**Kick-off: six-axis painting robot arm**

Our customer rents complete paint cells to job shops. It needs a floor-mounted six-axis arm that carries a spray nozzle along panels hanging from an overhead conveyor. A cell moves to a new shop every few months, and its operators are often new to robots. We plan 400 arms a year.

**Performance**
- Payload 20 kg. Tool moments up to 40 N·m about roll and bend, and 20 N·m about turn.
- Reach 2.6 m, from the waist axis to the wrist centre.
- Joint speeds, waist to turn: 175, 175, 180, 350, 360 and 600°/s.
- The waist turns 180° each way, so that no dead sector is left. The nozzle turns 450° each way without winding up the paint hose.

**Fits and supplies**
- Tool face to ISO 9409-1-40-4-M6.
- Four M20 floor anchors. The base and its sockets stay within 800 x 650 mm.
- Mass at most 600 kg, for the customer's lift trucks.
- The existing cabinet supplies 200 V three-phase, 2.5 kW on average.
- The customer's pump delivers paint at 10 bar.
- Eight inputs, eight outputs and compressed air are available at the elbow.

**Surroundings**
- Water-borne paint only, outside explosion zones. Overspray and wiping down call for IP54. Booth air is 10 to 35 °C.

**Hard use**
- Someone will drive an axis into its end stop at full speed. That may cost a small part, never a main casting.
- After a motor change, a fitter must restore the axis zeros on site, so that taught programs run again.

**Cost**
- Aim for a factory cost of 24,000 euros without the cabinet.

Processes and suppliers are open.

The designer's answer:

## What 2.6 m of reach does to the shoulder

The links are 150 mm out to the shoulder, 1,130 mm to the elbow, then 190 mm up and 1,310 mm along to the wrist. Reach is 150 + 1,130 + √(1,310² + 190²) = 2,604 mm.

I estimate 233 kg beyond the shoulder, payload included, and 2,800 N·m about the waist axis at full stretch. The shoulder sits 150 mm nearer the load, so it holds 2,800 − 233 × 9.81 × 0.15 = 2,460 N·m. This load case sizes the arm. When the shoulder brakes at peak torque, the waist bearing sees an estimated 8,700 N·m of tilt. With that tilt on the diagonal, a rear floor anchor pulls 8,700 × √((0.238/0.152)² + (0.181/0.130)²) = 18 kN, where 0.152 and 0.130 m² are the anchors' second moments. The rear feet therefore spread to 551 mm, inside the floor limit.

## Where motors, cables and paint go

| Choice | Taken | Rejected, and why |
|---|---|---|
| Wrist motors | Three inside the elbow, two of them driving through coaxial shafts | Two in the wrist: 6.6 kg moved out 1.23 m adds 80 N·m at the shoulder, whose margin is 140, and puts cables through roll and bend in the overspray |
| Waist drive | Motor 170 mm off axis, hollow reducer, harness up the centre | Motor on the axis: the harness must loop outside through a whole turn |
| Waist stop | Dog that slides 38 mm each way | Fixed dog: a 40 mm pin and 24 mm tongue at 178 mm radius meet at 170° |
| Paint | Outside hose to a rotary union behind the nozzle | Hose through the forearm: the drive shafts fill its centre |
| Housings | Sand castings | Dies for every housing: hard to repay at 400 a year within the cost aim |

## Six axes, checked one by one

Main axes use cycloidal reducers, and wrist axes use hollow strain wave units. Rated main-axis torque is motor torque × ratio × 0.85. The strain wave units limit the wrist.

| Axis | Load, N·m | Rated / peak, N·m | Motor speed / limit, rpm |
|---|---|---|---|
| Waist | acceleration only | 960 / 2,900 | 3,500 / 4,000 |
| Shoulder | 2,460 | 2,600 / 6,800 | 4,113 / 4,200 |
| Elbow | about 730 | 970 / 2,400 | 3,630 / 4,000 |
| Roll | 40, plus about 4 from the head | 76 / 216 | 4,083 / 5,000 |
| Bend | 40, plus about 4 from the head | 63 / 137 | 4,800 / 5,000 |
| Turn | 20 | 25 / 56 | 4,844 / 5,000 |

With an estimated 540 kg·m² at full stretch, the waist reaches 175°/s in 540 × 3.05 / 2,900 = 0.6 s. Its reducer has taper roller bearings rated for 8,800 N·m of tilt, and 17,600 briefly.

The elbow's whole peak torque on the forearm's 114/94 mm root gives 2,400,000 / 78,200 = 31 MPa, and somewhat more where the side flats thin it. A356 yields at about 80 MPa even as cast, so it bears this peak; fatigue at the flats has still to be worked out. Aluminium saves mass and mean power.

## Two long shafts that must not whirl

A 25 mm tube drives bend, and a 12 mm rod inside it drives turn. Spiral mitre gears and toothed belts take both across the wrist.

Between the roll hub and the front bearing the tube would span 825 mm. With the rod's mass on it, it would whirl at about 4,400 rpm, below its 4,800. A sleeve reaching back from the collar carries another bearing and cuts the longest span to 610 mm, for about 8,000 rpm.

The rod would whirl at about 1,600 rpm over the 950 mm between its end bearings. Two bronze bushes inside the tube raise this to an estimated 7,100 rpm, still to be tested.

## Stops that bend first

At peak torque the waist pin takes 2,900 / 0.178 = 16.3 kN. The force acts 99 mm below the pin's root, which gives 16,300 × 99 / 6,283 = 257 MPa. The 45 mm shoulder post sees about 310 MPa. Both are soft S355, which yields at 295 MPa in the pin's thick bar and 335 in the post's, so the drives alone leave them straight, and a full-speed overrun bends them. At both stops, however, the arm's weight can add to the shoulder's peak. With the arm stretched, the rear stop gives (6,800 + 2,460) / 0.225 × 86 / 8,946 = 396 MPa, and I estimate about as much at the front one. The post must become stronger, yet still bend before a casting breaks.

The shoulder and elbow posts also carry polyurethane buffers. The elbow post is 42CrMo4 and sees only about 125 MPa at peak torque, so it won't bend first: its section or steel must be matched to the elbow casting.

## Making 400 a year

| Pieces | Material | Process and what it asks |
|---|---|---|
| Base | Cast iron | Sand casting on cores; draft, milled pads |
| Base flange | Cast iron | Turned from continuously cast bar |
| Turret, lower arm | Ductile iron | Sand casting; the turret's two shoulder pilots bored in one set-up |
| Elbow housing, gear case, forearm, wrist housing, head, wrist covers, connector box | Aluminium A356 | Sand casting; 1.5° draft on most walls, machined seats |
| Spur gears | 42CrMo4 | Turned, bore ground, hobbed, nitrided |
| Drive tube and rod | 100Cr6 | Sawn, machined soft, induction-hardened, ground |
| Hubs, cross shafts, tool flange, guard tube | C45 | Turned |
| Collar, sleeve, cartridges, trunnion, bend pulley, nozzle holder | 6061-T6 | Turned |
| Motor plate | 6061-T6 | Laser-cut, seats bored in one set-up |
| Hood, brackets, elbow cover, connector plate | S355, S235 | Laser-cut; folded where needed |
| Waist pin, shoulder post | S355 | Turned, left soft |
| Stop dog, elbow post | 42CrMo4 | Laser-cut and milled; turned |
| Liners, buffers, gaskets | Acetal, TPU, NBR | Turned, sawn, laser-cut |

Motors, reducers, strain wave units, mitre gears, bearings, seals, belts and the paint union are bought. One 3 kW motor type serves waist and elbow, and one 750 W type serves all three wrist axes.

## A harness that twists and a hose that does not

Power and signals enter a box behind the base. A bulkhead with a sealed entry separates it from the open drum. Through the waist the cables lie loose and greased. They twist over 610 mm, which is 180 / 0.61 = 295° a metre at the end of travel. Clamps hold them on both sides of each main joint, and no electric cable runs on beyond the elbow housing. The customer's signals and air end on the elbow cover.

A stay on the head keeps the union's inlet pointing sideways while the nozzle turns.

## Building it, and mending it in a rented cell

The base stands on a trestle, because the waist carrier's screws go in from below. The turret follows with its reducer, then the shoulder drive, lower arm and elbow. The forearm is built on a bench around its shafts and bolted on as a unit, and the wrist follows. The harness is laid before the connector plate and the elbow cover go on.

Each joint has a reamed 4 mm hole in both links. A two-pin gauge enters them only at zero, where the encoder is reset; on the turn axis it also fits a whole turn away. The three large motors come off from outside. Those of shoulder and elbow take their brakes with them, and the arm would fall on the fitter: each of these two joints needs a lock that is fitted first, in whatever pose a dead motor has left the arm, its strength to be worked out from the 2,460 and 730 N·m that it must hold. This need is missed so far: neither this lock nor the bend stop asked for below is in the model yet, and both must be in it before release. A wrist motor comes out only after the forearm is removed. This keeps the motors inside the elbow, but we must still ask the customer whether his fitters can do it on site.

## Check against the brief

| Target | Verdict |
|---|---|
| 20 kg; 40 and 20 N·m | Elbow and wrist axes: met by rated torque. Shoulder: to be tested, as it has only about 5% in hand on estimated masses; weigh the first arm |
| Reach 2.6 m | Met, 2,604 mm |
| Joint speeds | Within each motor's top speed, but to be tested under load: the shoulder motor then turns at twice its rated speed, where lifting the stretched arm takes 2,460 / (141 × 0.85) = 20.5 N·m; check its torque curve for that. Roll and bend at full speed can ask another 118 rpm of the turn rod, which then runs at 5,118 rpm. With equal gears the motor would pass its limit, and turn would lose about 2%. The rod's spur wheel therefore has 31 teeth to the pinion's 32, profile-shifted by half a module to keep the 64 mm centre distance, and the motor needs only 5,118 × 31/32 = 4,958 rpm |
| Waist ±180° | The stop allows it and meets at about 182°; the harness's life at that twist is to be tested |
| Nozzle ±450° without hose wind-up | Met by the union |
| ISO tool face, four M20 anchors | Met in size; each new shop's floor must be checked for the 18 kN pull. The spigot is 49.98 mm, in the middle of h8, for tools that centre on it; the 0.04 mm of play used elsewhere would put it 0.001 mm under the lower limit |
| 800 x 650 mm | Met, 688 x 551 mm |
| 600 kg | Likely met, at an estimated 530 kg; weigh the first arm. Lifting points for the trucks aren't in the model yet and must be added |
| 200 V | Met |
| 2.5 kW mean | To be tested on a paint cycle |
| Paint at 10 bar | Met by a union rated for 20 bar; test the hose joints |
| Signals and air at the elbow | Met |
| IP54 | To be tested |
| 10 to 35 °C | To be tested; the wrist's bearing seats keep their grip to 45 °C, which leaves 10 K for gear heat |
| Overrun costs a small part | To be tested on the three main axes, once the shoulder and elbow posts are reworked. Missed on bend: the wrist axes have no end stops and rely on the controller's limits. Past its travel, bend swings the tool into the wrist housing, so it needs a stop with a renewable part that stands the 137 N·m peak but gives way before a casting or the strain wave unit does. Its place and section have to be worked out, and it may cost some travel |
| Zeros restored on site | Every axis has gauge holes; to be tested for accuracy with a taught program |
| 24,000 euros | Not costed; bought parts and shop hours must be added up before release. Sand castings, shared motor types and stock mitre gears serve it |

Still open: the thickest waist cable bears an estimated 299° a metre against 295, which leaves no real margin. Its maker must confirm that twist, or the free length must grow. The harness is a wearing part.

Known trade-off: the long waist reducer is made to order.

design.py (build123d, millimetres) builds the pieces and their assembly, and ends with product, the parts list, where each made piece names the folder of its shop programs. Its other words: bodies: what moves as one, the first standing still; joins: how the copies of a body hold; joints: a tree, each at 0 in the pose drawn; stops: copies that meet at the end of a range; couples: gears, screws, belts and cables; order: each copy with the way it comes from, and how far; show: about six seconds of the product at work; stands: false if it is held, hung or bolted down; mounted: what a wall, door or bench holds; yearly: how many are made in a year; spec: the ratings, loads, sizes and flows of such a product; drives: what moves each axis; tools: tool points with their payload; harnesses: wires and cables with their ends, holds and runs, cut to length; tolerances: datums, sizes and fits that matter, by piece. Part 1 of 5:

FILE: design.py
"""Six-axis industrial arm, 20 kg payload and 2.6 m reach, with a spray nozzle."""

from functools import cache
from math import acos, atan2, cos, degrees, dist, log, pi, radians, sin, sqrt, tan
from typing import NamedTuple

from build123d import *


# ======================================== Kinds of sizes ========================================

PITCH = {3: 0.5, 4: 0.7, 5: 0.8, 6: 1, 8: 1.25, 10: 1.5, 12: 1.75, 14: 1, 16: 2, 20: 2.5, 23: 1, 32: 1.5, 40: 1.5}  # ISO 261; M14 and all over M20 are fine
CLEARANCE = {3: 3.4, 4: 4.5, 5: 5.5, 6: 6.6, 8: 9, 10: 11, 12: 13.5, 16: 17.5}  # ISO 273
HEAD = {3: (5.5, 2.5), 4: (7, 3), 5: (8.5, 4), 6: (10, 5), 8: (13, 6), 10: (16, 8), 12: (18, 10), 16: (24, 14)}  # ISO 4762: head, key
NUT = {6: (10, 5.2), 14: (21, 7), 32: (41, 7)}  # ISO 4032, ISO 4035 and a gland's lock nut: across flats, height
UP = (Align.CENTER, Align.CENTER, Align.MIN)
DOWN = (Align.CENTER, Align.CENTER, Align.MAX)


class Bolts(NamedTuple):
    """Cap screws of class 12.9, set with threadlocker, at spots of a joint face; grip is the length that they clamp."""
    spots: tuple
    d: int
    grip: float
    length: int

    @property
    def thread(self):
        return self.length - self.grip + 1.5 * PITCH[self.d]

    @property
    def drilled(self):
        return self.thread + 2 * PITCH[self.d]

    @property
    def core(self):
        return round(self.d - PITCH[self.d], 1)

    @property
    def sink(self):
        return HEAD[self.d][0] + (1 if self.d < 8 else 2)


class Servo(NamedTuple):
    """An AC servo motor. Stator, brake and cap end so far behind its face."""
    rating: str
    frame: int
    pilot: float
    bolts: Bolts
    stator: int
    brake: int
    cap: int
    shaft: int
    collar: int
    tip: int
    key: tuple
    socket: int
    grams: tuple


class Cycloid(NamedTuple):
    """A cycloidal reducer with its main bearings. It reaches depth behind its seat, and out in front."""
    rating: str
    flange: int
    pilot: int
    depth: int
    body: int
    out: int
    carrier: int
    spigot: int
    bore: int
    case_bolts: Bolts
    carrier_bolts: Bolts
    grease_ways: tuple
    grams: tuple


class Wave(NamedTuple):
    """A hollow strain wave unit with its crossed roller bearing. Its input ends tail behind its seat."""
    rating: str
    flange: int
    body: int
    depth: float
    out: int
    tail: float
    output: int
    shaft: int
    bore: int
    hub: int
    case_bolts: Bolts
    output_bolts: Bolts
    input_bolts: Bolts
    grams: tuple


class Spur(NamedTuple):
    """Involute teeth between two heights of a blank; shift is that of their profile, in modules."""
    module: float
    teeth: int
    start: float
    end: float
    shift: float = 0

    @property
    def tip(self):
        return self.module * (self.teeth + 2 + 2 * self.shift) / 2


class Mitre(NamedTuple):
    """A spiral mitre gear; front and back are the distances of its two faces from the cones' apex, and hand is 1 for a right-hand spiral."""
    teeth: int
    face: int
    bore: int
    hub: int
    front: int
    back: int
    hand: int


class Circlip(NamedTuple):
    """A retaining ring, which reaches from its groove's diameter to its rim's."""
    groove: float
    slot: float
    rim: float
    thick: float


class Groove(NamedTuple):
    """A turned groove, which reaches from its rim's diameter to its root's, between two depths behind an end face."""
    rim: float
    root: float
    start: float
    end: float

    @property
    def width(self):
        return round(self.end - self.start, 2)


class Flange(NamedTuple):
    """A leg of sheet that is folded up square. root: on the underside where the bend starts, x outward."""
    root: Location
    width: float
    height: float


class Gate(NamedTuple):
    """Where the melt enters a casting: on the parting, its height along the mould's pull."""
    at: tuple
    outward: tuple
    pull: tuple
    width: float
    height: float

    @property
    def place(self):
        return Plane(self.at, self.outward, self.pull).location


def polar(radius, angle):
    return radius * cos(radians(angle)), radius * sin(radians(angle))


def on_circle(d, angles):
    return tuple(polar(d / 2, a) for a in angles)


def circle_of(d, count, start=0):
    return on_circle(d, [start + k * 360 / count for k in range(count)])


def corners(x, y):
    return (x, y), (-x, y), (-x, -y), (x, -y)


def above(z, x=0, y=0):
    return Plane((x, y, z), (1, 0, 0), (0, 0, 1)).location


def below(z, x=0, y=0):
    return Plane((x, y, z), (1, 0, 0), (0, 0, -1)).location


def near(y, x=0, z=0):
    return Plane((x, y, z), (1, 0, 0), (0, -1, 0)).location


def far(y, x=0, z=0):
    return Plane((x, y, z), (1, 0, 0), (0, 1, 0)).location


def ahead(x, y=0, z=0):
    return Plane((x, y, z), (0, 1, 0), (1, 0, 0)).location


def behind(x, y=0, z=0):
    return Plane((x, y, z), (0, 1, 0), (-1, 0, 0)).location


def radial(radius, angle, y, x=0):
    """On a rim whose axis runs across the robot."""
    return Pos(x, y, 0) * Rot(0, -angle, 0) * ahead(radius)


def stepped(*steps):
    """Points (r, z) of a run of cylinders, each given as (diameter, from, to)."""
    return [(d / 2, z) for d, start, end in steps for z in (start, end)]


def filled(contour):
    """A contour (r, z) closed to the axis."""
    return [(0, contour[0][1]), *contour, (0, contour[-1][1])]


FLIP = Rot(180, 0, 0)
TOP, BOTTOM, FAR, NEAR, FRONT, REAR = (0, 0, 1), (0, 0, -1), (0, 1, 0), (0, -1, 0), (1, 0, 0), (-1, 0, 0)

# ============================================= Axes =============================================

SHOULDER_X, SHOULDER_Z = 150, 520
ARM_LENGTH = 1130
ELBOW_OFFSET = 190
FOREARM_REACH = 1310
FLANGE_REACH = 100
ARM_LEAN, FOREARM_DIP = 48, 7

ARM = Pos(SHOULDER_X, 0, SHOULDER_Z) * Rot(0, -90 - ARM_LEAN, 0)  # x from J2 to J3
ELBOW = Pos((ARM * Pos(ARM_LENGTH, 0, 0)).position) * Rot(0, FOREARM_DIP, 0)  # on J3, x along the forearm
ROLL = ELBOW * ahead(0, 0, ELBOW_OFFSET)  # z along J4
WRIST = ELBOW * Pos(FOREARM_REACH, 0, ELBOW_OFFSET)  # where J4, J5 and J6 meet

DRAFT = 1.5
LEAD_IN = 0.8  # of bored seats
EDGE = 0.5  # of turned pieces
SLIP, WIDE_SLIP = 0.04, 0.2  # comes off a spigot's diameter: where it centres a drive, and where it only guides a flange
PRESS, BEARING_GRIP = 0.03, 0.01  # interference: of a pressed hub, and of a small bearing ring in steel
# Aluminium outgrows steel, so outer rings of these diameters sit tighter in it: they keep their grip to 55 C
# beside the motors and to 45 C in the wrist, which has none. They also get retaining compound
ALLOY_GRIP = {16: 0.03, 28: 0.015, 32: 0.03, 47: 0.02, 115: 0.035}
GAP = 0.3  # between the fixed and the turning part of a bought unit
SPIGOT = 5
DRILL_POINT = 118
BACKLASH = 0.1
STUB = 0.5  # what is left of a gate on an unmachined face
# Each link has a reamed hole beside each of its joints. A two-pin gauge enters a pair only at that axis's zero, where the encoder is mastered
ZERO_HOLE = (4, 6)


def alloy_seat(bearing):
    return bearing[1] - ALLOY_GRIP[bearing[1]]


# ============================== Motors and reducers, sizes ==============================

LARGE_MOTOR = Servo("AC servo motor 200 V 4.5 kW, 22 N m and 28 A at 2000 rpm, 4200 rpm at most, with shaft seal, brake and absolute encoder",
                    frame=176, pilot=114.3, bolts=Bolts(circle_of(200, 4, 45), 12, 18, 35), stator=165, brake=220, cap=265,
                    shaft=35, collar=8, tip=70, key=(10, 3.3), socket=40, grams=(13500, 5500, 3200, 500))
MEDIUM_MOTOR = Servo("AC servo motor 200 V 3 kW, 9.5 N m and 12 A at 3000 rpm, 4000 rpm at most, with shaft seal, brake and absolute encoder",
                     frame=130, pilot=110, bolts=Bolts(circle_of(145, 4, 45), 8, 14, 30), stator=150, brake=198, cap=236,
                     shaft=24, collar=8, tip=55, key=(8, 3.3), socket=23, grams=(7400, 2700, 1800, 400))
SMALL_MOTOR = Servo("AC servo motor 200 V 750 W, 2.4 N m and 4 A at 3000 rpm, 5000 rpm at most, with shaft seal, brake and absolute encoder",
                    frame=80, pilot=70, bolts=Bolts(circle_of(90, 4, 45), 5, 8, 16), stator=100, brake=138, cap=168,
                    shaft=19, collar=6, tip=40, key=(6, 2.8), socket=17, grams=(1800, 700, 650, 150))
MOTOR_PILOT_HEIGHT = 3
SOCKET_HEIGHT = 16
POWER_PLUGS = {23: (28, 64, 5), 40: (46, 90, 9)}  # of the main motors, by thread: diameter, length, holes in the gland's insert
PLUG_THREAD, PLUG_HOLE = 10, 5.7
ENCODER_SOCKET = 12  # M12, IEC 61076-2-101
CORD, CORD_GROOVE = 2, (2.8, 1.5)  # O-rings and their grooves, ISO 3601-2

# The waist's main bearings take 2800 N m from the loaded arm at full reach, and 8700 at the peak torque of J2.
WAIST_REDUCER = Cycloid("hollow cycloidal reducer, 50 to 1, 1470 N m, with centre gear, long case, and taper roller main bearings for a tilt of 8800 N m, 17600 briefly",
                        flange=296, pilot=254, depth=98, body=256, out=46, carrier=232, spigot=150, bore=72,
                        case_bolts=Bolts(circle_of(276, 16, 11.25), 10, 18, 35),
                        carrier_bolts=Bolts(circle_of(200, 18), 12, 28, 45), grease_ways=circle_of(137, 3, -90), grams=(17500, 27000, 2500))
SHOULDER_REDUCER = Cycloid("cycloidal reducer, 141 to 1, 3700 N m, with main bearings and input gear",
                           flange=356, pilot=284, depth=62, body=290, out=65, carrier=256, spigot=150, bore=53,
                           case_bolts=Bolts(circle_of(328, 20, 9), 12, 25, 45),
                           carrier_bolts=Bolts(on_circle(222, [*range(100, 261, 16), -24, -8, 8, 24]), 12, 30, 50),
                           grease_ways=circle_of(132, 3, 180), grams=(21000, 33000, 1000))
ELBOW_REDUCER = Cycloid("cycloidal reducer, 121 to 1, 1000 N m, with main bearings and input gear",
                        flange=200, pilot=164, depth=52, body=164, out=36, carrier=150, spigot=90, bore=39,
                        case_bolts=Bolts(circle_of(182, 16, 11.25), 8, 18, 30),
                        carrier_bolts=Bolts(on_circle(132, [*range(-80, -11, 17), *range(12, 81, 17), 163, 180, 197]), 10, 30, 45),
                        grease_ways=circle_of(64, 3), grams=(4500, 8000, 400))
INPUT_GEAR_NOSE = 25
INPUT_GEAR_BOLT = Bolts(((0, 0),), 8, INPUT_GEAR_NOSE, 40)
CENTRE_GEAR_D, CENTRE_GEAR_PILOT, CENTRE_GEAR_SUNK = 110, 84, 38
CENTRE_BEARING = (125, 13)  # the centre gear's lower bearing, in the carrier
GREASE_WAY_D = 9  # through each carrier, past its crankshafts

ROLL_UNIT = Wave("hollow-shaft strain wave reducer with output bearing, size 32, 50 to 1, 76 N m",
                 flange=147, body=115, depth=32.5, out=25, tail=39.5, output=97, shaft=44, bore=36, hub=54,
                 case_bolts=Bolts(circle_of(132, 12), 5, 11, 20), output_bolts=Bolts(circle_of(72, 12), 5, 37, 45),
                 input_bolts=Bolts(circle_of(45, 6), 4, 4, 8), grams=(3060, 900, 400))
BEND_UNIT = Wave("hollow-shaft strain wave reducer with output bearing, size 25, 80 to 1, 63 N m",
                 flange=115, body=90, depth=27.5, out=21, tail=33.5, output=76, shaft=35, bore=29, hub=42,
                 case_bolts=Bolts(circle_of(102, 12), 4, 9, 16), output_bolts=Bolts(circle_of(57, 12), 4, 7, 12),
                 input_bolts=Bolts(circle_of(35.5, 6), 3, 12, 16), grams=(1450, 430, 190))
TURN_UNIT = Wave("hollow-shaft strain wave reducer with output bearing, size 20, 50 to 1, 25 N m",
                 flange=95, body=74, depth=25.5, out=19, tail=31.5, output=66, shaft=26, bore=21, hub=34,
                 case_bolts=Bolts(circle_of(84, 12, 15), 3, 8, 16), output_bolts=Bolts(circle_of(59, 12), 3, 2.8, 8),
                 input_bolts=Bolts(circle_of(27.5, 6), 3, 4, 8), grams=(970, 290, 120))

# Bearings and lip seals: bore, outside, width
SMALL_BEARING, TUBE_BEARING, STEADY_BEARING = (12, 28, 8), (25, 47, 12), (25, 32, 16)
WAIST_BEARING, ROLL_BEARING, HEAD_BEARING, NEEDLE_BEARING = (80, 100, 10), (120, 150, 16), (90, 115, 13), (12, 16, 10)
CUP_WALL, CUP_SUNK = 0.5, 0.5  # of a needle bearing
SHAFT_CLIP, BORE_CLIP = Circlip(groove=23.9, slot=1.3, rim=30, thick=1.2), Circlip(groove=49.5, slot=1.85, rim=41, thick=1.75)  # DIN 471 25 and DIN 472 47
WAIST_SEAL, ROLL_SEAL, TUBE_SEAL, CROSS_SEAL, ROD_SEAL = (70, 90, 10), (130, 150, 10), (25, 40, 7), (16, 24, 7), (12, 16, 3)
PIN_D, PIN_LENGTH = 4, 22  # spring pin, ISO 8752
# The three main reducers run in grease. The fast gears of gear case, wrist and head run in ISO VG 68 gear oil, each room a little over half full.
# Metal joints of these rooms that have no O-ring get flange sealant, and vent screws and drain plugs thread sealant
PORT = Bolts(((0, 0),), 6, 0, 8)  # grease nipple DIN 71412, the screw of a vent, or an oil plug
OIL_WASHER = (6.2, 10, 1)  # DIN 7603
PORT_DEPTH = 32
SET_SCREW = 5

# ============================================= Base =============================================

BASE_SOLE, BASE_TOP, BASE_FLANGE_TOP = 8, 113, 141
DRUM = [(197, BASE_SOLE), (194, 93), (187, BASE_TOP)]
DRUM_ROOM = [(150, BASE_SOLE), (148, 68), (144, 81), (138, 83)]
BASE_PILOT = 284
BASE_BOLTS = Bolts(circle_of(326, 14), 12, 16, 35)
FOOT_HEIGHT, FOOT_CORNER, FLOOR_HOLE, FLOOR_SINK = 42, 10, 24, 40  # for M20 anchors
FRONT_FOOT, REAR_FOOT = (214, 140), (-147, 238)
FLOOR_HOLES = [(x, side * y) for x, y in (FRONT_FOOT, REAR_FOOT) for side in (1, -1)]
FOOT_PLATES = [(60, 100, 250, 180), (-200, 90, -93, 275)]  # x0, y0, x1, y1
FOOT_PADS = [(172, 102, 248, 178), (-198, 196, -95, 273)]
BASE_GATE = Gate((REAR_FOOT[0], FOOT_PLATES[1][3] + STUB, BASE_SOLE), FAR, TOP, 50, 12)
RIB_WALL = 14
FRONT_RIBS, FRONT_RIB = (109, 171), [(60, 30), (240, 30), (236, 46), (192, 91), (60, 91)]
REAR_RIBS, REAR_RIB = (-182, -112), [(100, 30), (268, 30), (264, 46), (160, 105), (100, 105)]
TUNNEL_END, TUNNEL_TOP, TUNNEL_HALF, TUNNEL_FLOOR = -328, 197, 126, 22
TUNNEL = [(TUNNEL_END, BASE_SOLE), (-130, BASE_SOLE), (-130, 107), (-192, 107), (-198, 137), (-244, 137), (-254, TUNNEL_TOP), (TUNNEL_END, TUNNEL_TOP)]
TUNNEL_ROOM = [(TUNNEL_END - 5, 33), (-310, 33), (-310, TUNNEL_FLOOR), (-150, TUNNEL_FLOOR), (-100, TUNNEL_FLOOR - 8), (-100, 80), (-190, 80), (-200, 94), (-212, 94), (-212, 117), (-252, 117), (-266, 175), (TUNNEL_END - 5, 175)]
TUNNEL_ROOM_HALF = 98
LEDGE = (-200, -45, -112, 45)  # keeps the harness off the floor, and slopes away under it
FIXTURE_HOLE, BASE_FIXTURE = 9, [(x, side * y) for x, y in ((156, 146), (-147, 175)) for side in (1, -1)]  # hold a casting on the machine
# A bulkhead shuts the connector box off from the drum, which drains to the floor. The harness passes it in a sealed entry, screwed on from the box's side.
BULKHEAD = (-232, -208)
ENTRY_SEAT, ENTRY_HOLE, ENTRY_PLUG, ENTRY_FLANGE = behind(BULKHEAD[0], 0, 59), 50, 14, (88, 64, 14)
ENTRY_BOLTS = Bolts(((-35, 0), (35, 0)), 6, ENTRY_FLANGE[2], 25)
BASE_ZERO = far(194, -22, 80)
BASE_FLANGE_THICK = BASE_FLANGE_TOP - BASE_TOP

GUARD_BORE, GUARD_COLLAR, GUARD_TOP = 62, 78, 345
GUARD_LENGTH, GUARD_LEAD = GUARD_TOP - BASE_TOP, (2.5, 8)  # the taper opens the waist seal's lip as the turret comes down: depth, length
GUARD_SEAT = BASE_FLANGE_THICK - 2 * SPIGOT
GUARD_COLLAR_TOP = GUARD_SEAT + SPIGOT - 1  # clear of the carrier's spigot, so that the carrier seats on the flange alone
GUARD_TUBE = [*stepped((WAIST_SEAL[0] + 3 * PRESS, 0, GUARD_SEAT), (GUARD_COLLAR, GUARD_SEAT, GUARD_COLLAR_TOP), (WAIST_SEAL[0], GUARD_COLLAR_TOP, GUARD_LENGTH - GUARD_LEAD[1])),
              (WAIST_SEAL[0] / 2 - GUARD_LEAD[0], GUARD_LENGTH), *stepped((GUARD_BORE, GUARD_LENGTH, 0))]
BASE_FLANGE = [*stepped((BASE_PILOT - WIDE_SLIP, -SPIGOT, 0)), (186, 0), (186, 3), (176, BASE_FLANGE_THICK),
               *stepped((WAIST_REDUCER.spigot, BASE_FLANGE_THICK, GUARD_SEAT), (WAIST_SEAL[0], GUARD_SEAT, 0), (WAIST_REDUCER.carrier, 0, -SPIGOT))]
# The harness slides in a flared liner at each mouth of the guard tube.
LINER_BORE, LINER_DEPTH, LINER_LIP = 57, 16, 5
# Acetal shrinks out of its press fit in the cold, so a barb on each liner snaps into a groove of the tube
BARB_D, BARB_LENGTH, BARB_LEAD, BARB_PLAY = GUARD_BORE + 0.8, 3, (0.6, 2), 0.5  # lead-in: depth, length
LINER_NECK = Groove(BARB_D, GUARD_BORE + 0.1, BARB_LENGTH, LINER_DEPTH)
BARB_GROOVE = Groove(GUARD_BORE, BARB_D + BARB_PLAY, LINER_NECK.width - BARB_PLAY, LINER_DEPTH + BARB_PLAY)
LINER = [(BARB_D / 2 - BARB_LEAD[0], -LINER_DEPTH), *stepped((BARB_D, BARB_LEAD[1] - LINER_DEPTH, 0), (72, 0, LINER_LIP)),
         (33.5, LINER_LIP), (30.5, 2), *stepped((LINER_BORE, -4, -10)), (30, -LINER_DEPTH)]
# The waist's grease goes in at the pinion, down through the reducer, and out of a drain under the carrier.
DRAIN_SEAT, DRAIN_PLUG, DRAIN_SINK, DRAIN_DEPTH = far(179, 0, 12), Bolts(((0, 0),), 12, 0, 12), 16, 114
DRAIN_WELL, DRAIN_WELL_DEPTH = above(GUARD_SEAT, 0, -WAIST_REDUCER.grease_ways[0][1]), 7

# The greased dog slides aside before it stops the pin, so that J1 makes a full turn. Its guides stand wide apart so that it can't cock, and both take the blow.
DOG_SEAT, DOG_PAD = above(142, -220), (36, 200)
DOG_THICK, DOG_TRAVEL, DOG_GUIDE, DOG_SLOT = 24.5, 38, 20, 20.2
DOG_BOLTS = Bolts(((0, -62), (0, 62)), 16, 25, 47)
DOG_PLATE, DOG_BAR, DOG_TONGUE = 25, (20, 124), (56, 12)
DOG = [(x, side * y) for side in (1, -1) for x, y in [DOG_TONGUE, (DOG_BAR[0], DOG_TONGUE[1]), DOG_BAR, (-DOG_BAR[0], DOG_BAR[1])][::side]]

# Connector box; its z runs backward from the tunnel's end, and its y down
GASKET, GASKET_GAP = 1.5, 1.2  # soft rubber sheet, free and squeezed
IN_GAP = above((GASKET_GAP - GASKET) / 2)
BOX_SEAT = behind(TUNNEL_END, 0, 109)
BOX_WIDTH, BOX_HEIGHT, BOX_DEPTH, BOX_CORNER = 240, 166, 78, 12
BOX_GATE = Gate((0, BOX_HEIGHT / 2 + 2 + STUB, 0), FAR, TOP, 40, 8)
BOX_EAVES = (-128, -83, 128, -75)
BOX_INSIDE = [(-113, -54), (-92, -76), (92, -76), (113, -54), (113, 54), (92, 76), (-92, 76), (-113, 54)]
BOX_EARS, BOX_EAR_D, BOX_EAR = ((70, -68), (-70, 68)), 24, (12, 20)  # hold the casting on the machine
PANEL_THICK = 4
BOX_BOLTS = Bolts(corners(110, 73), 6, 2 * GASKET_GAP + BOX_DEPTH + PANEL_THICK, 100)
PANEL = BOX_SEAT * Pos(0, 0, 2 * GASKET_GAP + BOX_DEPTH)
PANEL_ROOF = Flange(Pos(0, -BOX_HEIGHT / 2 + 1) * Rot(0, 0, -90), BOX_WIDTH, 30)
POWER_INLET, POWER_CUTOUT, POWER_HOUSING = Pos(-80, 6), (36, 86), (43, 113, 24)  # size 16 B bulkhead housing
POWER_BOLTS = Bolts(corners(16, 51.5), 4, 4, 8)
POWER_MODULES = Pos(0, 11), Pos(0, -29)  # the contacts for 16 A and for 40 A
SIGNAL_INLETS = [Pos(-32, 42), Pos(4, 42)]
ROUND_SOCKET, ROUND_CUTOUT = 26, 20  # M23 flange socket
ROUND_BOLTS = Bolts(corners(10, 10), 3, 3, 6)
AIR_INLET, AIR_THREAD = Pos(62, -56), Bolts(((0, 0),), 14, 0, 12)
EARTH_WASHER = (6.4, 12, 1.6)
EARTH_STUD, EARTH_BOLT = Pos(88, -36), Bolts(((0, 0),), 6, EARTH_WASHER[2], 16)
# Base, box, plate, lower arm and elbow cover have earth wires, each on a bare seat with a screw of its own; turret and elbow have their motors'.
BASE_BONDS, BOND_BOLT = [BOX_SEAT * Pos(105.5, y) for y in (0, -32, 32)], EARTH_BOLT._replace(length=10)
BOX_BOND_EAR = (70, 68)
BOX_BOND = above(BOX_EAR[1], *BOX_BOND_EAR)
BATTERY, BATTERY_CUTOUT, BATTERY_FLANGE = Pos(66, 24), 60, (66, 84, 4)
BATTERY_BACK, BATTERY_FRONT, BATTERY_WALL = 32, 21, 3
BATTERY_BOLTS = Bolts(((0, -36), (0, 36)), 4, 8, 12)
CELL_D, CELL_LENGTH, CELLS = 26, 50, corners(14, 14)  # IEC LR14
BOARD_SIZE, BOARD_HOLE, STANDOFF = (96, 60, 1.6), 3.2, 12
BOARD_BOLTS = Bolts(corners(43, 25), 3, BOARD_SIZE[2], 6)
BOARD_SEAT = Pos(-4, -42) * FLIP
ENCODER_PLUGS, ENCODER_AMPS = [(x, y) for y in (8, -7) for x in (-24, 0, 24)], 0.1

# ============================================ Turret ============================================

TURRET_SOLE, BARREL_TOP, BARREL_X, BARREL_R, BARREL_EDGE = 187, 339, -22, 172, 30
BARREL_ROOM_R, BARREL_ROOM = 155, (219, 310)
GEAR_ROOM_R, GEAR_ROOM_TOP, PINION_ROOM_R, PINION_ROOM = 129, 325, 59, (288, 333)
CABLE_HOLE = 76
WAIST_BEARING_BOSS, WAIST_BEARING_AT = (124, 314), 314.5  # under the gear room's roof, for the centre gear's upper bearing: diameter and sole
BOSS_R, BOSS_FRONT, BOSS_BACK = 188, -77, 61
BOSS_ROOM_R, BOSS_ROOM = 158, (-42, 42)
MOTOR_PAD_D, MOTOR_PAD_INSIDE = 236, 37
FRONT_WEB, FRONT_WEB_HALF = [(110, 263), (200, 263), (236, 291), (322, 451), (110, 451)], 23
STOP_BLOCK, STOP_BLOCK_SIDES = [(84, 261), (178, 277), (178, 340), (84, 340)], (-124, 60)
STOP_PAD, STOP_PAD_SIDES = (140, 284, 208, 350), (-72, 58)  # carries the J1 pin, and is the front anvil of J2
SADDLE, SADDLE_SIDES = [(48, 321), (150, 321), (150, 435), (48, 435)], (-66, 54)
WEB_TOE, WEB_COVE, WEB_FILLET = (-84, 353), 20, 5  # the rear web's foot carries J2's torque over the gear room's roof into the motor shelf
REAR_WEB, REAR_WEB_SIDES = [(-130, 321), (70, 321), (70, 435), (10, 556), (-82, 556), WEB_TOE, (-130, WEB_TOE[1])], (-72, -48)  # its top is the rear anvil of J2
CABLE_WAY = [(-120, 331), (48, 331), (48, 625), (-120, 625)]
SHELF_X, SHELF_SOLE, SHELF_HALF = (-249, -101), 279, 75
WAIST_CENTRES, WAIST_MOTOR_Z = 170, 359
WAIST_SEAT = below(TURRET_SOLE)
WAIST_SEAL_SEAT = below(GEAR_ROOM_TOP)
WAIST_MOTOR_SEAT = above(WAIST_MOTOR_Z, -WAIST_CENTRES) * Rot(0, 0, 90)
SHOULDER_SEAT = near(-75, SHOULDER_X, SHOULDER_Z)
SHOULDER_MOTOR_SEAT = far(65, SHOULDER_X, SHOULDER_Z) * Rot(0, 0, 180)
# Bores: face, diameter, depth
WAIST_BORE = (WAIST_SEAT, WAIST_REDUCER.pilot, BARREL_ROOM[0] - TURRET_SOLE + 2)
WAIST_BEARING_BORE = (below(WAIST_BEARING_BOSS[1]), WAIST_BEARING[1], GEAR_ROOM_TOP - WAIST_BEARING_BOSS[1])  # H7: the outer ring, whose load stands still, slides in
WAIST_MOTOR_BORE = (WAIST_MOTOR_SEAT, MEDIUM_MOTOR.pilot, WAIST_MOTOR_Z - PINION_ROOM[1] + 1)
SHOULDER_BORE = (SHOULDER_SEAT, SHOULDER_REDUCER.pilot, BOSS_ROOM[0] - BOSS_FRONT)
SHOULDER_MOTOR_BORE = (SHOULDER_MOTOR_SEAT, LARGE_MOTOR.pilot, 30)
BARREL_PADS, BARREL_PAD_D = [near(-128, -156, 287), near(-160, -110, 287), near(-178, -8, 283)], 26
BARREL_RIB, BARREL_RIB_HEIGHT = [(-4, 286), (72, 204), (86, 217), (10, 299)], 7
WEB_BOSS, WEB_BOSS_SIZE = near(REAR_WEB_SIDES[0] + 10, -70, 411), (10, 16)  # radius, height
TURRET_ZEROS = [far(BARREL_R, BASE_ZERO.position.X, 203), ahead(SHOULDER_X + BOSS_R - 1, -50, SHOULDER_Z)]
PAD_THREAD = Bolts(((0, 0),), 8, 0, 8)  # for the user's fittings
TURRET_NIPPLES = [far(SHELF_HALF, -190, 310), far(BOSS_BACK, SHOULDER_X, SHOULDER_Z - 145)]
TURRET_VENTS = [near(-SHELF_HALF, -190, 310), far(BOSS_BACK, SHOULDER_X + 145, SHOULDER_Z)]
LEVEL_SEAT, LEVEL_BOLTS = above(BARREL_TOP - 2), Bolts(((-40, -108), (-40, 108)), 8, 0, 10)  # plugs of the waist's grease

# The stops of J1 and J2 bear their drives' peak torque. An overrun at full speed bends the soft pin or post, which is then renewed.
STOP_PIN_SEAT, STOP_PIN_D, STOP_PIN_LENGTH = below(286, 178), 40, 139
STOP_FOOT_D, STOP_FOOT_FLATS, STOP_SPIGOT = 108, 48, (30, 4)
STOP_PIN_BOLTS = Bolts(((0, -39), (0, 39)), 16, 24, 50)
STOP_CHANNEL = (-25, -80, 25, 56)
STOP_PIN = filled([*stepped((STOP_SPIGOT[0] - SLIP, 0.5 - STOP_SPIGOT[1], 0), (STOP_FOOT_D, 0, STOP_PIN_BOLTS.grip)), (STOP_PIN_D / 2 + 3, STOP_PIN_BOLTS.grip),
                   *stepped((STOP_PIN_D, STOP_PIN_BOLTS.grip + 6, STOP_PIN_LENGTH - 2)), (STOP_PIN_D / 2 - 2, STOP_PIN_LENGTH)])
# The posts of J2 and J3 stand with their full section in sockets of the arm, and carry polyurethane buffers
BUFFER, BUFFER_BORE, SHOULDER_BUFFER_AT, ELBOW_BUFFER_AT = (66, 36), 30, 74, 4
SHOULDER_SOCKET, ELBOW_SOCKET = (45, 60), (36, 39)  # diameter, depth
STOP_THREAD, STOP_RELIEF = Bolts(((0, 0),), 20, 0, 20), (16, 5)
TOMMY_HOLE, TOMMY_AT = 8, 56
SHOULDER_POST = filled(stepped((STOP_THREAD.d, -SHOULDER_SOCKET[1] - STOP_THREAD.length, -SHOULDER_SOCKET[1]), (SHOULDER_SOCKET[0] - SLIP, -SHOULDER_SOCKET[1], SHOULDER_BUFFER_AT),
                               (BUFFER_BORE - 0.2, SHOULDER_BUFFER_AT, SHOULDER_BUFFER_AT + BUFFER[1])))
ELBOW_STOP = Bolts(((0, 0),), 8, 65, 80)
ELBOW_POST = stepped((ELBOW_SOCKET[0] - SLIP, 1 - ELBOW_SOCKET[1], 0), (44, 0, ELBOW_BUFFER_AT), (BUFFER_BORE - 0.2, ELBOW_BUFFER_AT, ELBOW_BUFFER_AT + BUFFER[1]),
                     (ELBOW_STOP.sink, ELBOW_BUFFER_AT + BUFFER[1], ELBOW_STOP.grip - ELBOW_SOCKET[1]), (CLEARANCE[ELBOW_STOP.d], ELBOW_STOP.grip - ELBOW_SOCKET[1], 1 - ELBOW_SOCKET[1]))

# The spur stage from the J1 motor to the centre gear
WAIST_GEARS_Z = 297
WAIST_WHEEL, WAIST_PINION = Spur(2.5, 96, 0, 22), Spur(2.5, 40, 30, 54)
WAIST_WHEEL_BOLTS = Bolts(circle_of(98, 6), 6, 8, 16)
WAIST_WHEEL_BLANK = stepped((2 * WAIST_WHEEL.tip, 0, WAIST_WHEEL.end), (210, WAIST_WHEEL.end, WAIST_WHEEL_BOLTS.grip), (CENTRE_GEAR_PILOT, WAIST_WHEEL_BOLTS.grip, 0))
WAIST_PINION_SEAT = 49
WAIST_PINION_BLANK = stepped((46, 0, WAIST_PINION.start), (2 * WAIST_PINION.tip, WAIST_PINION.start, WAIST_PINION.end),
                             (36, WAIST_PINION.end, WAIST_PINION_SEAT), (MEDIUM_MOTOR.shaft, WAIST_PINION_SEAT, 0))
WAIST_PINION_BOLT, WAIST_WASHER = Bolts(((0, 0),), 8, 6, 20), (8.4, 32, 4)

# Motor hood, lying on its near wall; its y runs down
HOOD_THICK, HOOD_TOP, HOOD_DEPTH, HOOD_SKIRT = 4, 602, 132, 18
HOOD_WIDTH, HOOD_HEIGHT = SHELF_X[1] - SHELF_X[0], HOOD_TOP - WAIST_MOTOR_Z - 1
HOOD = far(-SHELF_HALF - HOOD_THICK, sum(SHELF_X) / 2, HOOD_TOP)
HOOD_FOLD = 2 * HOOD_THICK
HOOD_LEGS = [Flange(Pos(0, HOOD_FOLD) * Rot(0, 0, -90), HOOD_WIDTH - 3 * HOOD_FOLD, HOOD_DEPTH),
             *(Flange(Pos(side * (HOOD_WIDTH / 2 - HOOD_FOLD), (HOOD_HEIGHT + 1.5 * HOOD_FOLD) / 2) * Rot(0, 0, 90 - 90 * side),
                      HOOD_HEIGHT - 1.5 * HOOD_FOLD, HOOD_DEPTH) for side in (1, -1))]
HOOD_SEAT, HOOD_BOLTS = below(HOOD_THICK, 0, HOOD_HEIGHT + 10), Bolts(((-58, 0), (-20, 0), (20, 0)), 5, HOOD_THICK, 10)
HOOD_FACE = HOOD * HOOD_SEAT

# =========================================== Lower arm ===========================================

ARM_PADS, ARM_INNER, ARM_PARTING, ARM_OUTER, ARM_WALL = -140, -148, -166, -252, 10
ARM_ENDS, ARM_BEVEL, ARM_EDGE = (138, 104), 48, 12
ARM_HUB_R, ARM_HUB_FRONT, ARM_PAD_R = 144, -182, (132, 82)
ARM_GATE = Gate((-ARM_HUB_R - STUB, ARM_PARTING, 0), REAR, FAR, 32, 18)
ARM_RECESS_FLOOR = -172
ARM_RECESSES = [(0, 88, 127, 180), (ARM_LENGTH, 50, 93, 0)]  # centre, inner and outer radius, direction
ARM_SEATS = [far(ARM_PADS), far(ARM_PADS, ARM_LENGTH)]
SHOULDER_WINDOW = [(104, -50, 17), (152, -26, 16), (152, 26, 16), (104, 50, 17), (122, 0, 46)]
ELBOW_WINDOW, ELBOW_WINDOW_D = ARM_LENGTH - 162, 88
ELBOW_SLOT, ELBOW_SLOT_SIZE = ARM_LENGTH - 64.5, (64, 24)
NAME_PANEL, NAME_PANEL_SIZE = 332, (240, 62, 3)
ARM_BOSSES, ARM_BOSS_D, ARM_BOSS_TOP = [(x, z) for x in (215, 530, 860) for z in (-57, 57)], 26, -260
CLIP_THREADS = Bolts(((487, -20), (487, 20)), 6, 0, 11)
ARM_CABLE_HOLES = [far(ARM_INNER, 330, -86) * Rot(0, 0, 90), far(ARM_INNER, 700, 0) * Rot(0, 0, 0)]
SHOULDER_STOP_SEAT, ELBOW_STOP_SEAT = far(ARM_INNER + 2, 212, -75), far(ARM_INNER + 2, ARM_LENGTH - 130, -37)
STOP_BOSSES = [(SHOULDER_STOP_SEAT, 74, 100), (ELBOW_STOP_SEAT, 56, 66)]  # seat, diameter, depth
STOP_SOCKETS = [(SHOULDER_STOP_SEAT, *SHOULDER_SOCKET, STOP_THREAD), (ELBOW_STOP_SEAT, *ELBOW_SOCKET, ELBOW_STOP)]
ELBOW_ZERO_AT = 60  # on the elbow; at J3's zero the forearm is square to the arm
ARM_ZEROS = [radial(ARM_HUB_R, -90, ARM_PARTING), radial(ARM_ENDS[1], ELBOW_ZERO_AT - 90, ARM_PARTING, ARM_LENGTH)]
ARM_FIXTURE = [(x, z) for x in (157, ELBOW_WINDOW - 18) for z in (-22, 22)]  # they drain the arm too
ARM_BOND = near(ARM_INNER - ARM_WALL, 152)
# The grease of J2 and J3 goes in beside the motor, through the reducer into the arm's pilot, and out by a drilled post under the hub's dome.
ARM_PILOT_DEPTH, ARM_POST_D = SPIGOT + 4, 26
ARM_DRAINS = [near(ARM_OUTER, x + reducer.grease_ways[0][0]) for x, reducer in ((0, SHOULDER_REDUCER), (ARM_LENGTH, ELBOW_REDUCER))]
ARM_DRAIN_DEPTH = ARM_PADS - ARM_PILOT_DEPTH - ARM_OUTER + 1

# ============================================ Elbow ============================================

ELBOW_FACE, ELBOW_HALF, ELBOW_WALL, ELBOW_EDGE = 147, 100, 8, 22
ELBOW_OUTLINE = [(200, 341), (-133, 343), (-192, 196), (-193, 100), (-158, 58), (-121, -102), (-16, -127), (88, -96), (200, 230)]
ELBOW_GATE = Gate((ELBOW_OUTLINE[3][0] - STUB, 0, 150), REAR, FAR, 40, 10)
ELBOW_BOX_SOLE = 80
ELBOW_ROOM_END, ELBOW_GEAR_ROOM = 120, 158
ELBOW_BOSS_R, ELBOW_BOSS_INSIDE, ELBOW_SLEEVE_R, ELBOW_FLOOR = 106, -80, 90, -20
ELBOW_SEAT, ELBOW_MOTOR_SEAT, ELBOW_MOTOR_PAD = near(-104), far(4) * Rot(0, 0, -90), 134
ELBOW_BORE, ELBOW_MOTOR_BORE = (ELBOW_SEAT, ELBOW_REDUCER.pilot, ELBOW_REDUCER.depth + 2), (ELBOW_MOTOR_SEAT, MEDIUM_MOTOR.pilot, 26)
CASE_OUTLINE = [(80, 150), (-80, 150), (-120, 110), (-120, -110), (-80, -150), (80, -150), (120, -110), (120, 110)]
CASE_CORNER, BULGE_START, BULGE_END = 20, 96, 134
MOTOR_OPENING = [(-90, -100), (90, -100), (90, 85), (57, 118), (-57, 118), (-90, 85)]
COVER_SEAT, COVER_THICK = far(104, -22, 212), 3  # on the far side
COVER_SIZE, WINDOW_SIZE, COVER_CORNER = (226, 200), (186, 160), 26
COVER_BOLTS = Bolts((*corners(103, 50), *corners(55, 90)), 5, GASKET_GAP + COVER_THICK, 16)
TOOL_OUTLET, AIR_OUTLET, COVER_GLAND, COVER_STUD = Pos(-70, -58), Pos(-70, -15), Pos(22, -8), Pos(-25, -62)
ELBOW_BOND, ELBOW_BOND_D = far(-80, -95, 250), 24
ELBOW_CABLE_HOLE = far(0, -92, -72) * Rot(0, 0, 72)
ELBOW_RIB, ELBOW_RIB_ENDS, ELBOW_RIB_TOP = (116, 146), (22, 80), -140  # an arc whose ends are the anvils of J3
ELBOW_ZERO = radial(ELBOW_RIB[1] - 1, ELBOW_ZERO_AT, -126)
ELBOW_LEDGE, ELBOW_SPOTS, ELBOW_RELIEF = (-176, 100, -114, 112), [(-168, 187, 12), (-128, 48, 9)], 3  # low pads of the near side
ELBOW_NOTCH = (92, 112, 120, 158)
PLATE_HOLES, PLATE_HOLE = ((-25, 162), (10, 162)), (5, 3)  # blind, for the rivets of a rating plate
ELBOW_PAD_THREADS = Bolts(((-72, 284), (-72, 207), (68, 280)), 8, 0, 10)  # plugged until the user needs them
ELBOW_NIPPLE, ELBOW_VENT = far(0, 73, 0), far(0, 0, -73)

# Along J4, counted from J3
PLATE_THICK = 15
CASE_BACK, CASE_SHOULDER, NOSE_START, CASE_END, NOSE_END, NOSE_R = ELBOW_FACE + PLATE_THICK, 212, 254, 301, 339, (105, 86)
CASE_BOLTS = Bolts((*corners(105, 62), *corners(48, 134)), 8, 63, 80)
CASE_DOWELS, DOWEL_D, DOWEL_LENGTH, DOWEL_DEPTH = ((-105, 20), (105, -20)), 8, 36, 12
# Both dowels are pressed into the motor plate. Each casting is located by the first, in a reamed hole, and clocked by the second, in a slot
DOWEL_SLOT = (10, DOWEL_D + SLIP)  # length, width
PLATE_BOLTS = Bolts(((-105, 20), (105, -20), (0, 134), (0, -134)), 6, 8, 20)  # hold the motor plate on the gear case, from behind
CASE_ROOM = [(-92, -102), (92, -102), (92, 78), (52, 118), (-52, 118), (-92, 78)]
CASE_ROOM_END, NOSE_BORE = 214, 148
CASE_PORTS = [above(CASE_SHOULDER + 26, x, y) for x, y in ((36, 110), (72, -90))]
ROLL_SEAT = 250
ROLL_FACE, ROLL_INPUT = ROLL_SEAT + ROLL_UNIT.out, ROLL_SEAT - ROLL_UNIT.tail
ROLL_UNIT_BORE = (above(ROLL_SEAT), ROLL_UNIT.body, ROLL_SEAT - CASE_ROOM_END + 1)
NOSE_PILOT = (above(CASE_END), NOSE_BORE, CASE_END - ROLL_SEAT)


def dowel_seats(face, spots):
    """The mouths of a casting's dowel hole and of its slot, whose y points at the hole."""
    hole, slot = spots
    return face * Pos(hole), face * Pos(slot) * Rot(0, 0, degrees(atan2(slot[0] - hole[0], hole[1] - slot[1])))


ELBOW_DOWEL_SEATS = dowel_seats(ahead(ELBOW_FACE, 0, ELBOW_OFFSET), CASE_DOWELS)
CASE_DOWEL_SEATS = dowel_seats(below(CASE_BACK), [(x, -y) for x, y in CASE_DOWELS])


def on_nose(z):
    """The point (r, z) of the nose's taper."""
    return round(NOSE_R[1] + (NOSE_R[0] - NOSE_R[1]) * (NOSE_END - z) / (NOSE_END - NOSE_START), 1), z


CASE_ZERO = ahead(on_nose(CASE_END - 8)[0], 0, CASE_END - 6)
# The preloaded crossed rollers sit size for size in steel, and both rings are clamped: the outer between housing and cap, the inner between hub and flange.
# The spacer is ground until it lies flush with the housing's shoulder, so that they don't strain against the J4 unit's own bearing
ROLL_BEARING_AT, ROLL_SHOULDERS, CLAMP_GAP = 306, (127, 141), 0.2
ROLL_BEARING_END = ROLL_BEARING_AT + ROLL_BEARING[2]
ROLL_HUB_END, ROLL_HOUSING_END = ROLL_BEARING_END - CLAMP_GAP, ROLL_BEARING_END + 2
ROLL_SEAL_AT = NOSE_END - ROLL_SEAL[2]
ROLL_SPACER = (ROLL_BEARING[0] + 0.4, ROLL_SHOULDERS[0], 2)
ROLL_CAP_BOLTS = Bolts(circle_of(161, 12, 15), 4, 32, 40)
NOSE_LAND = 4  # housing and cap start with a band for the lathe's jaws
ROLL_CAP_AT = ROLL_HOUSING_END + CLAMP_GAP


def nose_ring(start, end):
    return [*stepped((2 * on_nose(start + NOSE_LAND)[0], start, start + NOSE_LAND)), on_nose(end)]


ROLL_HOUSING = [*stepped((NOSE_BORE - WIDE_SLIP, CASE_END - SPIGOT, CASE_END)), *nose_ring(CASE_END, ROLL_HOUSING_END),
                *stepped((ROLL_BEARING[1], ROLL_HOUSING_END, ROLL_BEARING_AT), (ROLL_SHOULDERS[1], ROLL_BEARING_AT, CASE_END - SPIGOT))]
ROLL_CAP = [*stepped((ROLL_BEARING[1] - 2 * SLIP, ROLL_BEARING_END, ROLL_CAP_AT)), *nose_ring(ROLL_CAP_AT, NOSE_END),
            *stepped((ROLL_SEAL[1], NOSE_END, ROLL_SEAL_AT), (ROLL_SHOULDERS[1], ROLL_SEAL_AT, ROLL_BEARING_END))]
GUIDE_SEAT, GUIDE_LUG = Pos(0, -112, 276), (56, 24)
GUIDE_THICK, GUIDE_BOLTS = 3, Bolts(((-14, 0), (14, 0)), 6, 3, 16)
GUIDE_PLATE, GUIDE_EYE = (-24, -68, 24, 9), (0, -42, 28)
GUIDE_LEG = Flange(Pos(-24, -46) * Rot(0, 0, 180), 44, 28)

# Three motors drive the wrist by spur pairs: the J4 unit, a tube to J5, and a rod inside it to J6. Each comes out with its pinion on
WRIST_MOTORS = {"roll": (72, 90, 0), "bend": (64, -48, -90), "turn": (64, -132, -90)}  # distance and direction from J4, turn of the socket
PINION_LENGTH, PINION_HUB = 49, 32
ROLL_PINION, ROLL_WHEEL = Spur(2, 30, 39, PINION_LENGTH), Spur(2, 42, -18.5, -6.5)
WRIST_PINION, TUBE_WHEEL = Spur(2, 32, 13, 23), Spur(2, 32, 0, 10)
PINION_BOLT, PINION_WASHER = Bolts(((0, 0),), 5, 17, 30), (5.3, 25, 2)
# The tube is located by its front bearing alone, and the rod by the tube's two ends. All their other bearings are needle bearings or plain bushes, in which they slide as the forearm warms.
ROD_START, TUBE_START, TUBE_WHEEL_LENGTH = 149, 179, 20
ROD_WHEEL_AT, ROD_WHEEL_PIN = 158.5, 3.5
THRUST_WASHER, ROD_SHIM, ROD_END_PLAY = (12, 24, 1.5), (12, 18, 0.5), 0.1  # the shim is picked to give that play, and is drawn at its mean size
# One tooth fewer than its pinion keeps the J6 motor under 5000 rpm while J4 and J5 turn too; the shift keeps the centre distance.
# The J5 pinion goes in through this wheel's teeth, which stand so far round that it then also meets the tube wheel's
ROD_WHEEL = Spur(2, 31, 7, TUBE_START - ROD_WHEEL_AT - ROD_SHIM[2] - THRUST_WASHER[2] - ROD_END_PLAY, 0.5)
ROD_WHEEL_TURN = WRIST_MOTORS["bend"][1] * (1 - TUBE_WHEEL.teeth / ROD_WHEEL.teeth)
ROD_D, TUBE_D, TUBE_BORE = 12, 25, 13.4
ROD_LEAD, TUBE_LEAD = (0.2, 1), (1.25, 2.2)  # lead-ins for needles and seal lips: depth, length
NEEDLE_SEAT, NEEDLE_DEPTH = NEEDLE_BEARING[1] - 2 * BEARING_GRIP, NEEDLE_BEARING[2] + CUP_SUNK
TUBE_KEY, TUBE_KEY_SUNK, TUBE_KEY_AT = (8, 5, 14), 3, 9  # DIN 6885-3
ROLL_PINION_BLANK = stepped((PINION_HUB, 0, ROLL_PINION.start), (2 * ROLL_PINION.tip, ROLL_PINION.start, PINION_LENGTH), (SMALL_MOTOR.shaft, PINION_LENGTH, 0))
WRIST_PINION_BLANK = stepped((PINION_HUB, 0, WRIST_PINION.start), (2 * WRIST_PINION.tip, WRIST_PINION.start, WRIST_PINION.end),
                             (PINION_HUB, WRIST_PINION.end, PINION_LENGTH), (SMALL_MOTOR.shaft, PINION_LENGTH, 0))
ROLL_WHEEL_BLANK = stepped((2 * ROLL_WHEEL.tip, ROLL_WHEEL.start, ROLL_WHEEL.end), (68, ROLL_WHEEL.end, 4), (ROLL_UNIT.hub, 4, 0),
                           (ROLL_UNIT.bore, 0, -ROLL_UNIT.input_bolts.grip), (56, -ROLL_UNIT.input_bolts.grip, ROLL_WHEEL.start))
TUBE_WHEEL_BLANK = stepped((2 * TUBE_WHEEL.tip, 0, TUBE_WHEEL.end), (40, TUBE_WHEEL.end, TUBE_WHEEL_LENGTH), (TUBE_D - PRESS, TUBE_WHEEL_LENGTH, 0))
ROD_WHEEL_BLANK = stepped((PIN_LENGTH, 0, ROD_WHEEL.start), (2 * ROD_WHEEL.tip, ROD_WHEEL.start, ROD_WHEEL.end), (ROD_D + 0.02, ROD_WHEEL.end, 0))
HUB_SEAL_END = ROLL_FACE + CUP_SUNK + TUBE_SEAL[2]
STEADY_AT = HUB_SEAL_END + 2.5
ROD_RELIEF = (26, PLATE_THICK - NEEDLE_BEARING[2])
# Two bushes, each pressed against the shoulder of a honed seat in the tube, lift the rod's whirling speed to 7,100 rpm.
# The gear case's oil reaches them along the tube's bore, which two seals, back to back, shut off from the wrist
ROD_BUSH, BUSH_DEPTH, BUSH_WAY = (ROD_D + 0.06, 15, 20), 200, 15.5
BUSH_SEAT = ROD_BUSH[1] - PRESS

# ============================================ Forearm ============================================

FOREARM_START, FOREARM_END, COLLAR_END = 351, 1060, 1126
FOREARM_PILOTS = (100, 84)
ROOT_BOLTS = Bolts(circle_of(138, 12, 15), 6, 20, 30)
ROOT_BACK = FOREARM_START + ROOT_BOLTS.grip
HUB_DOWEL, ROOT_DOWEL, COLLAR_DOWEL, CLOCK_DOWEL = (0, 51), (0, 67), (0, 50), (6, 12)  # they clock the forearm's four joints
CLOCK_HOLE = (CLOCK_DOWEL[0], CLOCK_DOWEL[1] / 2 + 0.5)
ROLL_FLANGE_D = 166
ROLL_ZERO = ahead(ROLL_FLANGE_D / 2, 0, FOREARM_START - 5.5)
FOREARM_FLAT = [(58, 402), (53, 410), (42.5, 996), (46, 1004), (58, 1004)]  # along each side
FOREARM = [(75, FOREARM_START), (75, ROOT_BACK), (60, ROOT_BACK), (60, 382), (57, 394), (44, 1012), (46, 1022), (65, FOREARM_END - 6), (65, FOREARM_END)]
FOREARM_ROOM = [(46, FOREARM_START), (47, 394), (35, 1012), (36, FOREARM_END)]
ROLL_HUB_BORE, ROLL_HUB_THROAT, ROLL_HUB_FLOOR, ROLL_HUB_COLLAR = 56, 29, STEADY_AT + STEADY_BEARING[2] + CUP_SUNK, (294, ROLL_BEARING_AT - ROLL_SPACER[2])
ROLL_HUB = stepped((ROLL_UNIT.output + 7, ROLL_FACE - 2, ROLL_HUB_COLLAR[0]), (ROLL_SHOULDERS[0], *ROLL_HUB_COLLAR), (ROLL_BEARING[0], ROLL_HUB_COLLAR[1], ROLL_HUB_END),
                   (ROLL_HUB_BORE, ROLL_HUB_END, ROLL_HUB_FLOOR), (STEADY_BEARING[1] - PRESS, ROLL_HUB_FLOOR, STEADY_AT), (ROLL_HUB_THROAT, STEADY_AT, HUB_SEAL_END),
                   (TUBE_SEAL[1], HUB_SEAL_END, ROLL_FACE), (ROLL_UNIT.output, ROLL_FACE, ROLL_FACE - 2))
ROLL_FLANGE_BOLTS = Bolts(circle_of(82, 12, 15), 5, NOSE_END - ROLL_HUB_END, 25)
ROLL_FLANGE = [*stepped((ROLL_HUB_BORE - SLIP, ROLL_BEARING_END - SPIGOT, ROLL_BEARING_END)), (ROLL_SHOULDERS[0] / 2, ROLL_BEARING_END),
               *stepped((ROLL_SEAL[0], ROLL_BEARING_END + SPIGOT, NOSE_END + 1), (ROLL_FLANGE_D, NOSE_END + 1, FOREARM_START),
                        (FOREARM_PILOTS[0] - SLIP, FOREARM_START, FOREARM_START + SPIGOT), (92, FOREARM_START + SPIGOT, NOSE_END), (44, NOSE_END, ROLL_BEARING_END - SPIGOT))]
COLLAR_BOLTS = Bolts(circle_of(100, 8, 22.5), 6, 48, 60)
WRIST_BOLTS = Bolts(on_circle(144, [side * a for side in (1, -1) for a in range(39, 142, 34)]), 6, 38, 50)
WRIST_PILOT = 70
# The paint hose slides in the guide under the nose and in an eye on the collar's far side, and hangs in a loop from there to the tool's swivel
EYE_SEAT, EYE_THREAD, EYE_COLLAR, EYE_RING = ahead(80, 0, COLLAR_END - 22), Bolts(((0, 0),), 8, 0, 13), (20, 6), (20, 36)  # DIN 580 M8

# Mitre gears turn tube and rod across the wrist, and belts lead on to J5
MITRE_MODULE, MITRE_SPIRAL, MESHING_LEAD = 1.5, 35, 360
SMALL_MITRE, TUBE_MITRE, LARGE_MITRE = Mitre(22, 7, ROD_D, 22, 13, 28, 1), Mitre(32, 8, TUBE_D, 39, 20, 46, 1), Mitre(32, 8, ROD_D, 22, 20, 38, -1)
CROSS_MITRE = SMALL_MITRE._replace(hand=-1)
MITRE_PIN = 5  # from the end of the hub
BELT_CENTRES = 140
APEX = FOREARM_REACH - BELT_CENTRES
ROD_END, TUBE_END = APEX - SMALL_MITRE.front, APEX - SMALL_MITRE.back - THRUST_WASHER[2]
SET_SCREW_AT = COLLAR_END + SPIGOT + 4  # on the key, clear of the collar
SET_SCREW_MOUTH = ahead(TUBE_MITRE.hub / 2, 0, APEX - SET_SCREW_AT)
TUBE_BEARING_AT = APEX - TUBE_MITRE.back - TUBE_BEARING[2]
TUBE_SEAL_AT = TUBE_BEARING_AT - TUBE_SEAL[2] - 2
SHAFT_CLIP_SEAT, BORE_CLIP_SEAT = below(TUBE_BEARING_AT), above(TUBE_BEARING_AT + TUBE_BEARING[2])
# A sleeve reaches back from the collar with a third bearing, so that the tube cannot whirl at 4,800 rpm
SLEEVE_D, SLEEVE_BORE, SLEEVE_START, SLEEVE_END = 56, 28, 895, TUBE_SEAL_AT - 5
SLEEVE = stepped((SLEEVE_D - 1, SLEEVE_START, FOREARM_END), (SLEEVE_D + 3 * PRESS, FOREARM_END, SLEEVE_END), (SLEEVE_BORE, SLEEVE_END, SLEEVE_START + STEADY_BEARING[2] + CUP_SUNK),
                 (alloy_seat(STEADY_BEARING), SLEEVE_START + STEADY_BEARING[2] + CUP_SUNK, SLEEVE_START))
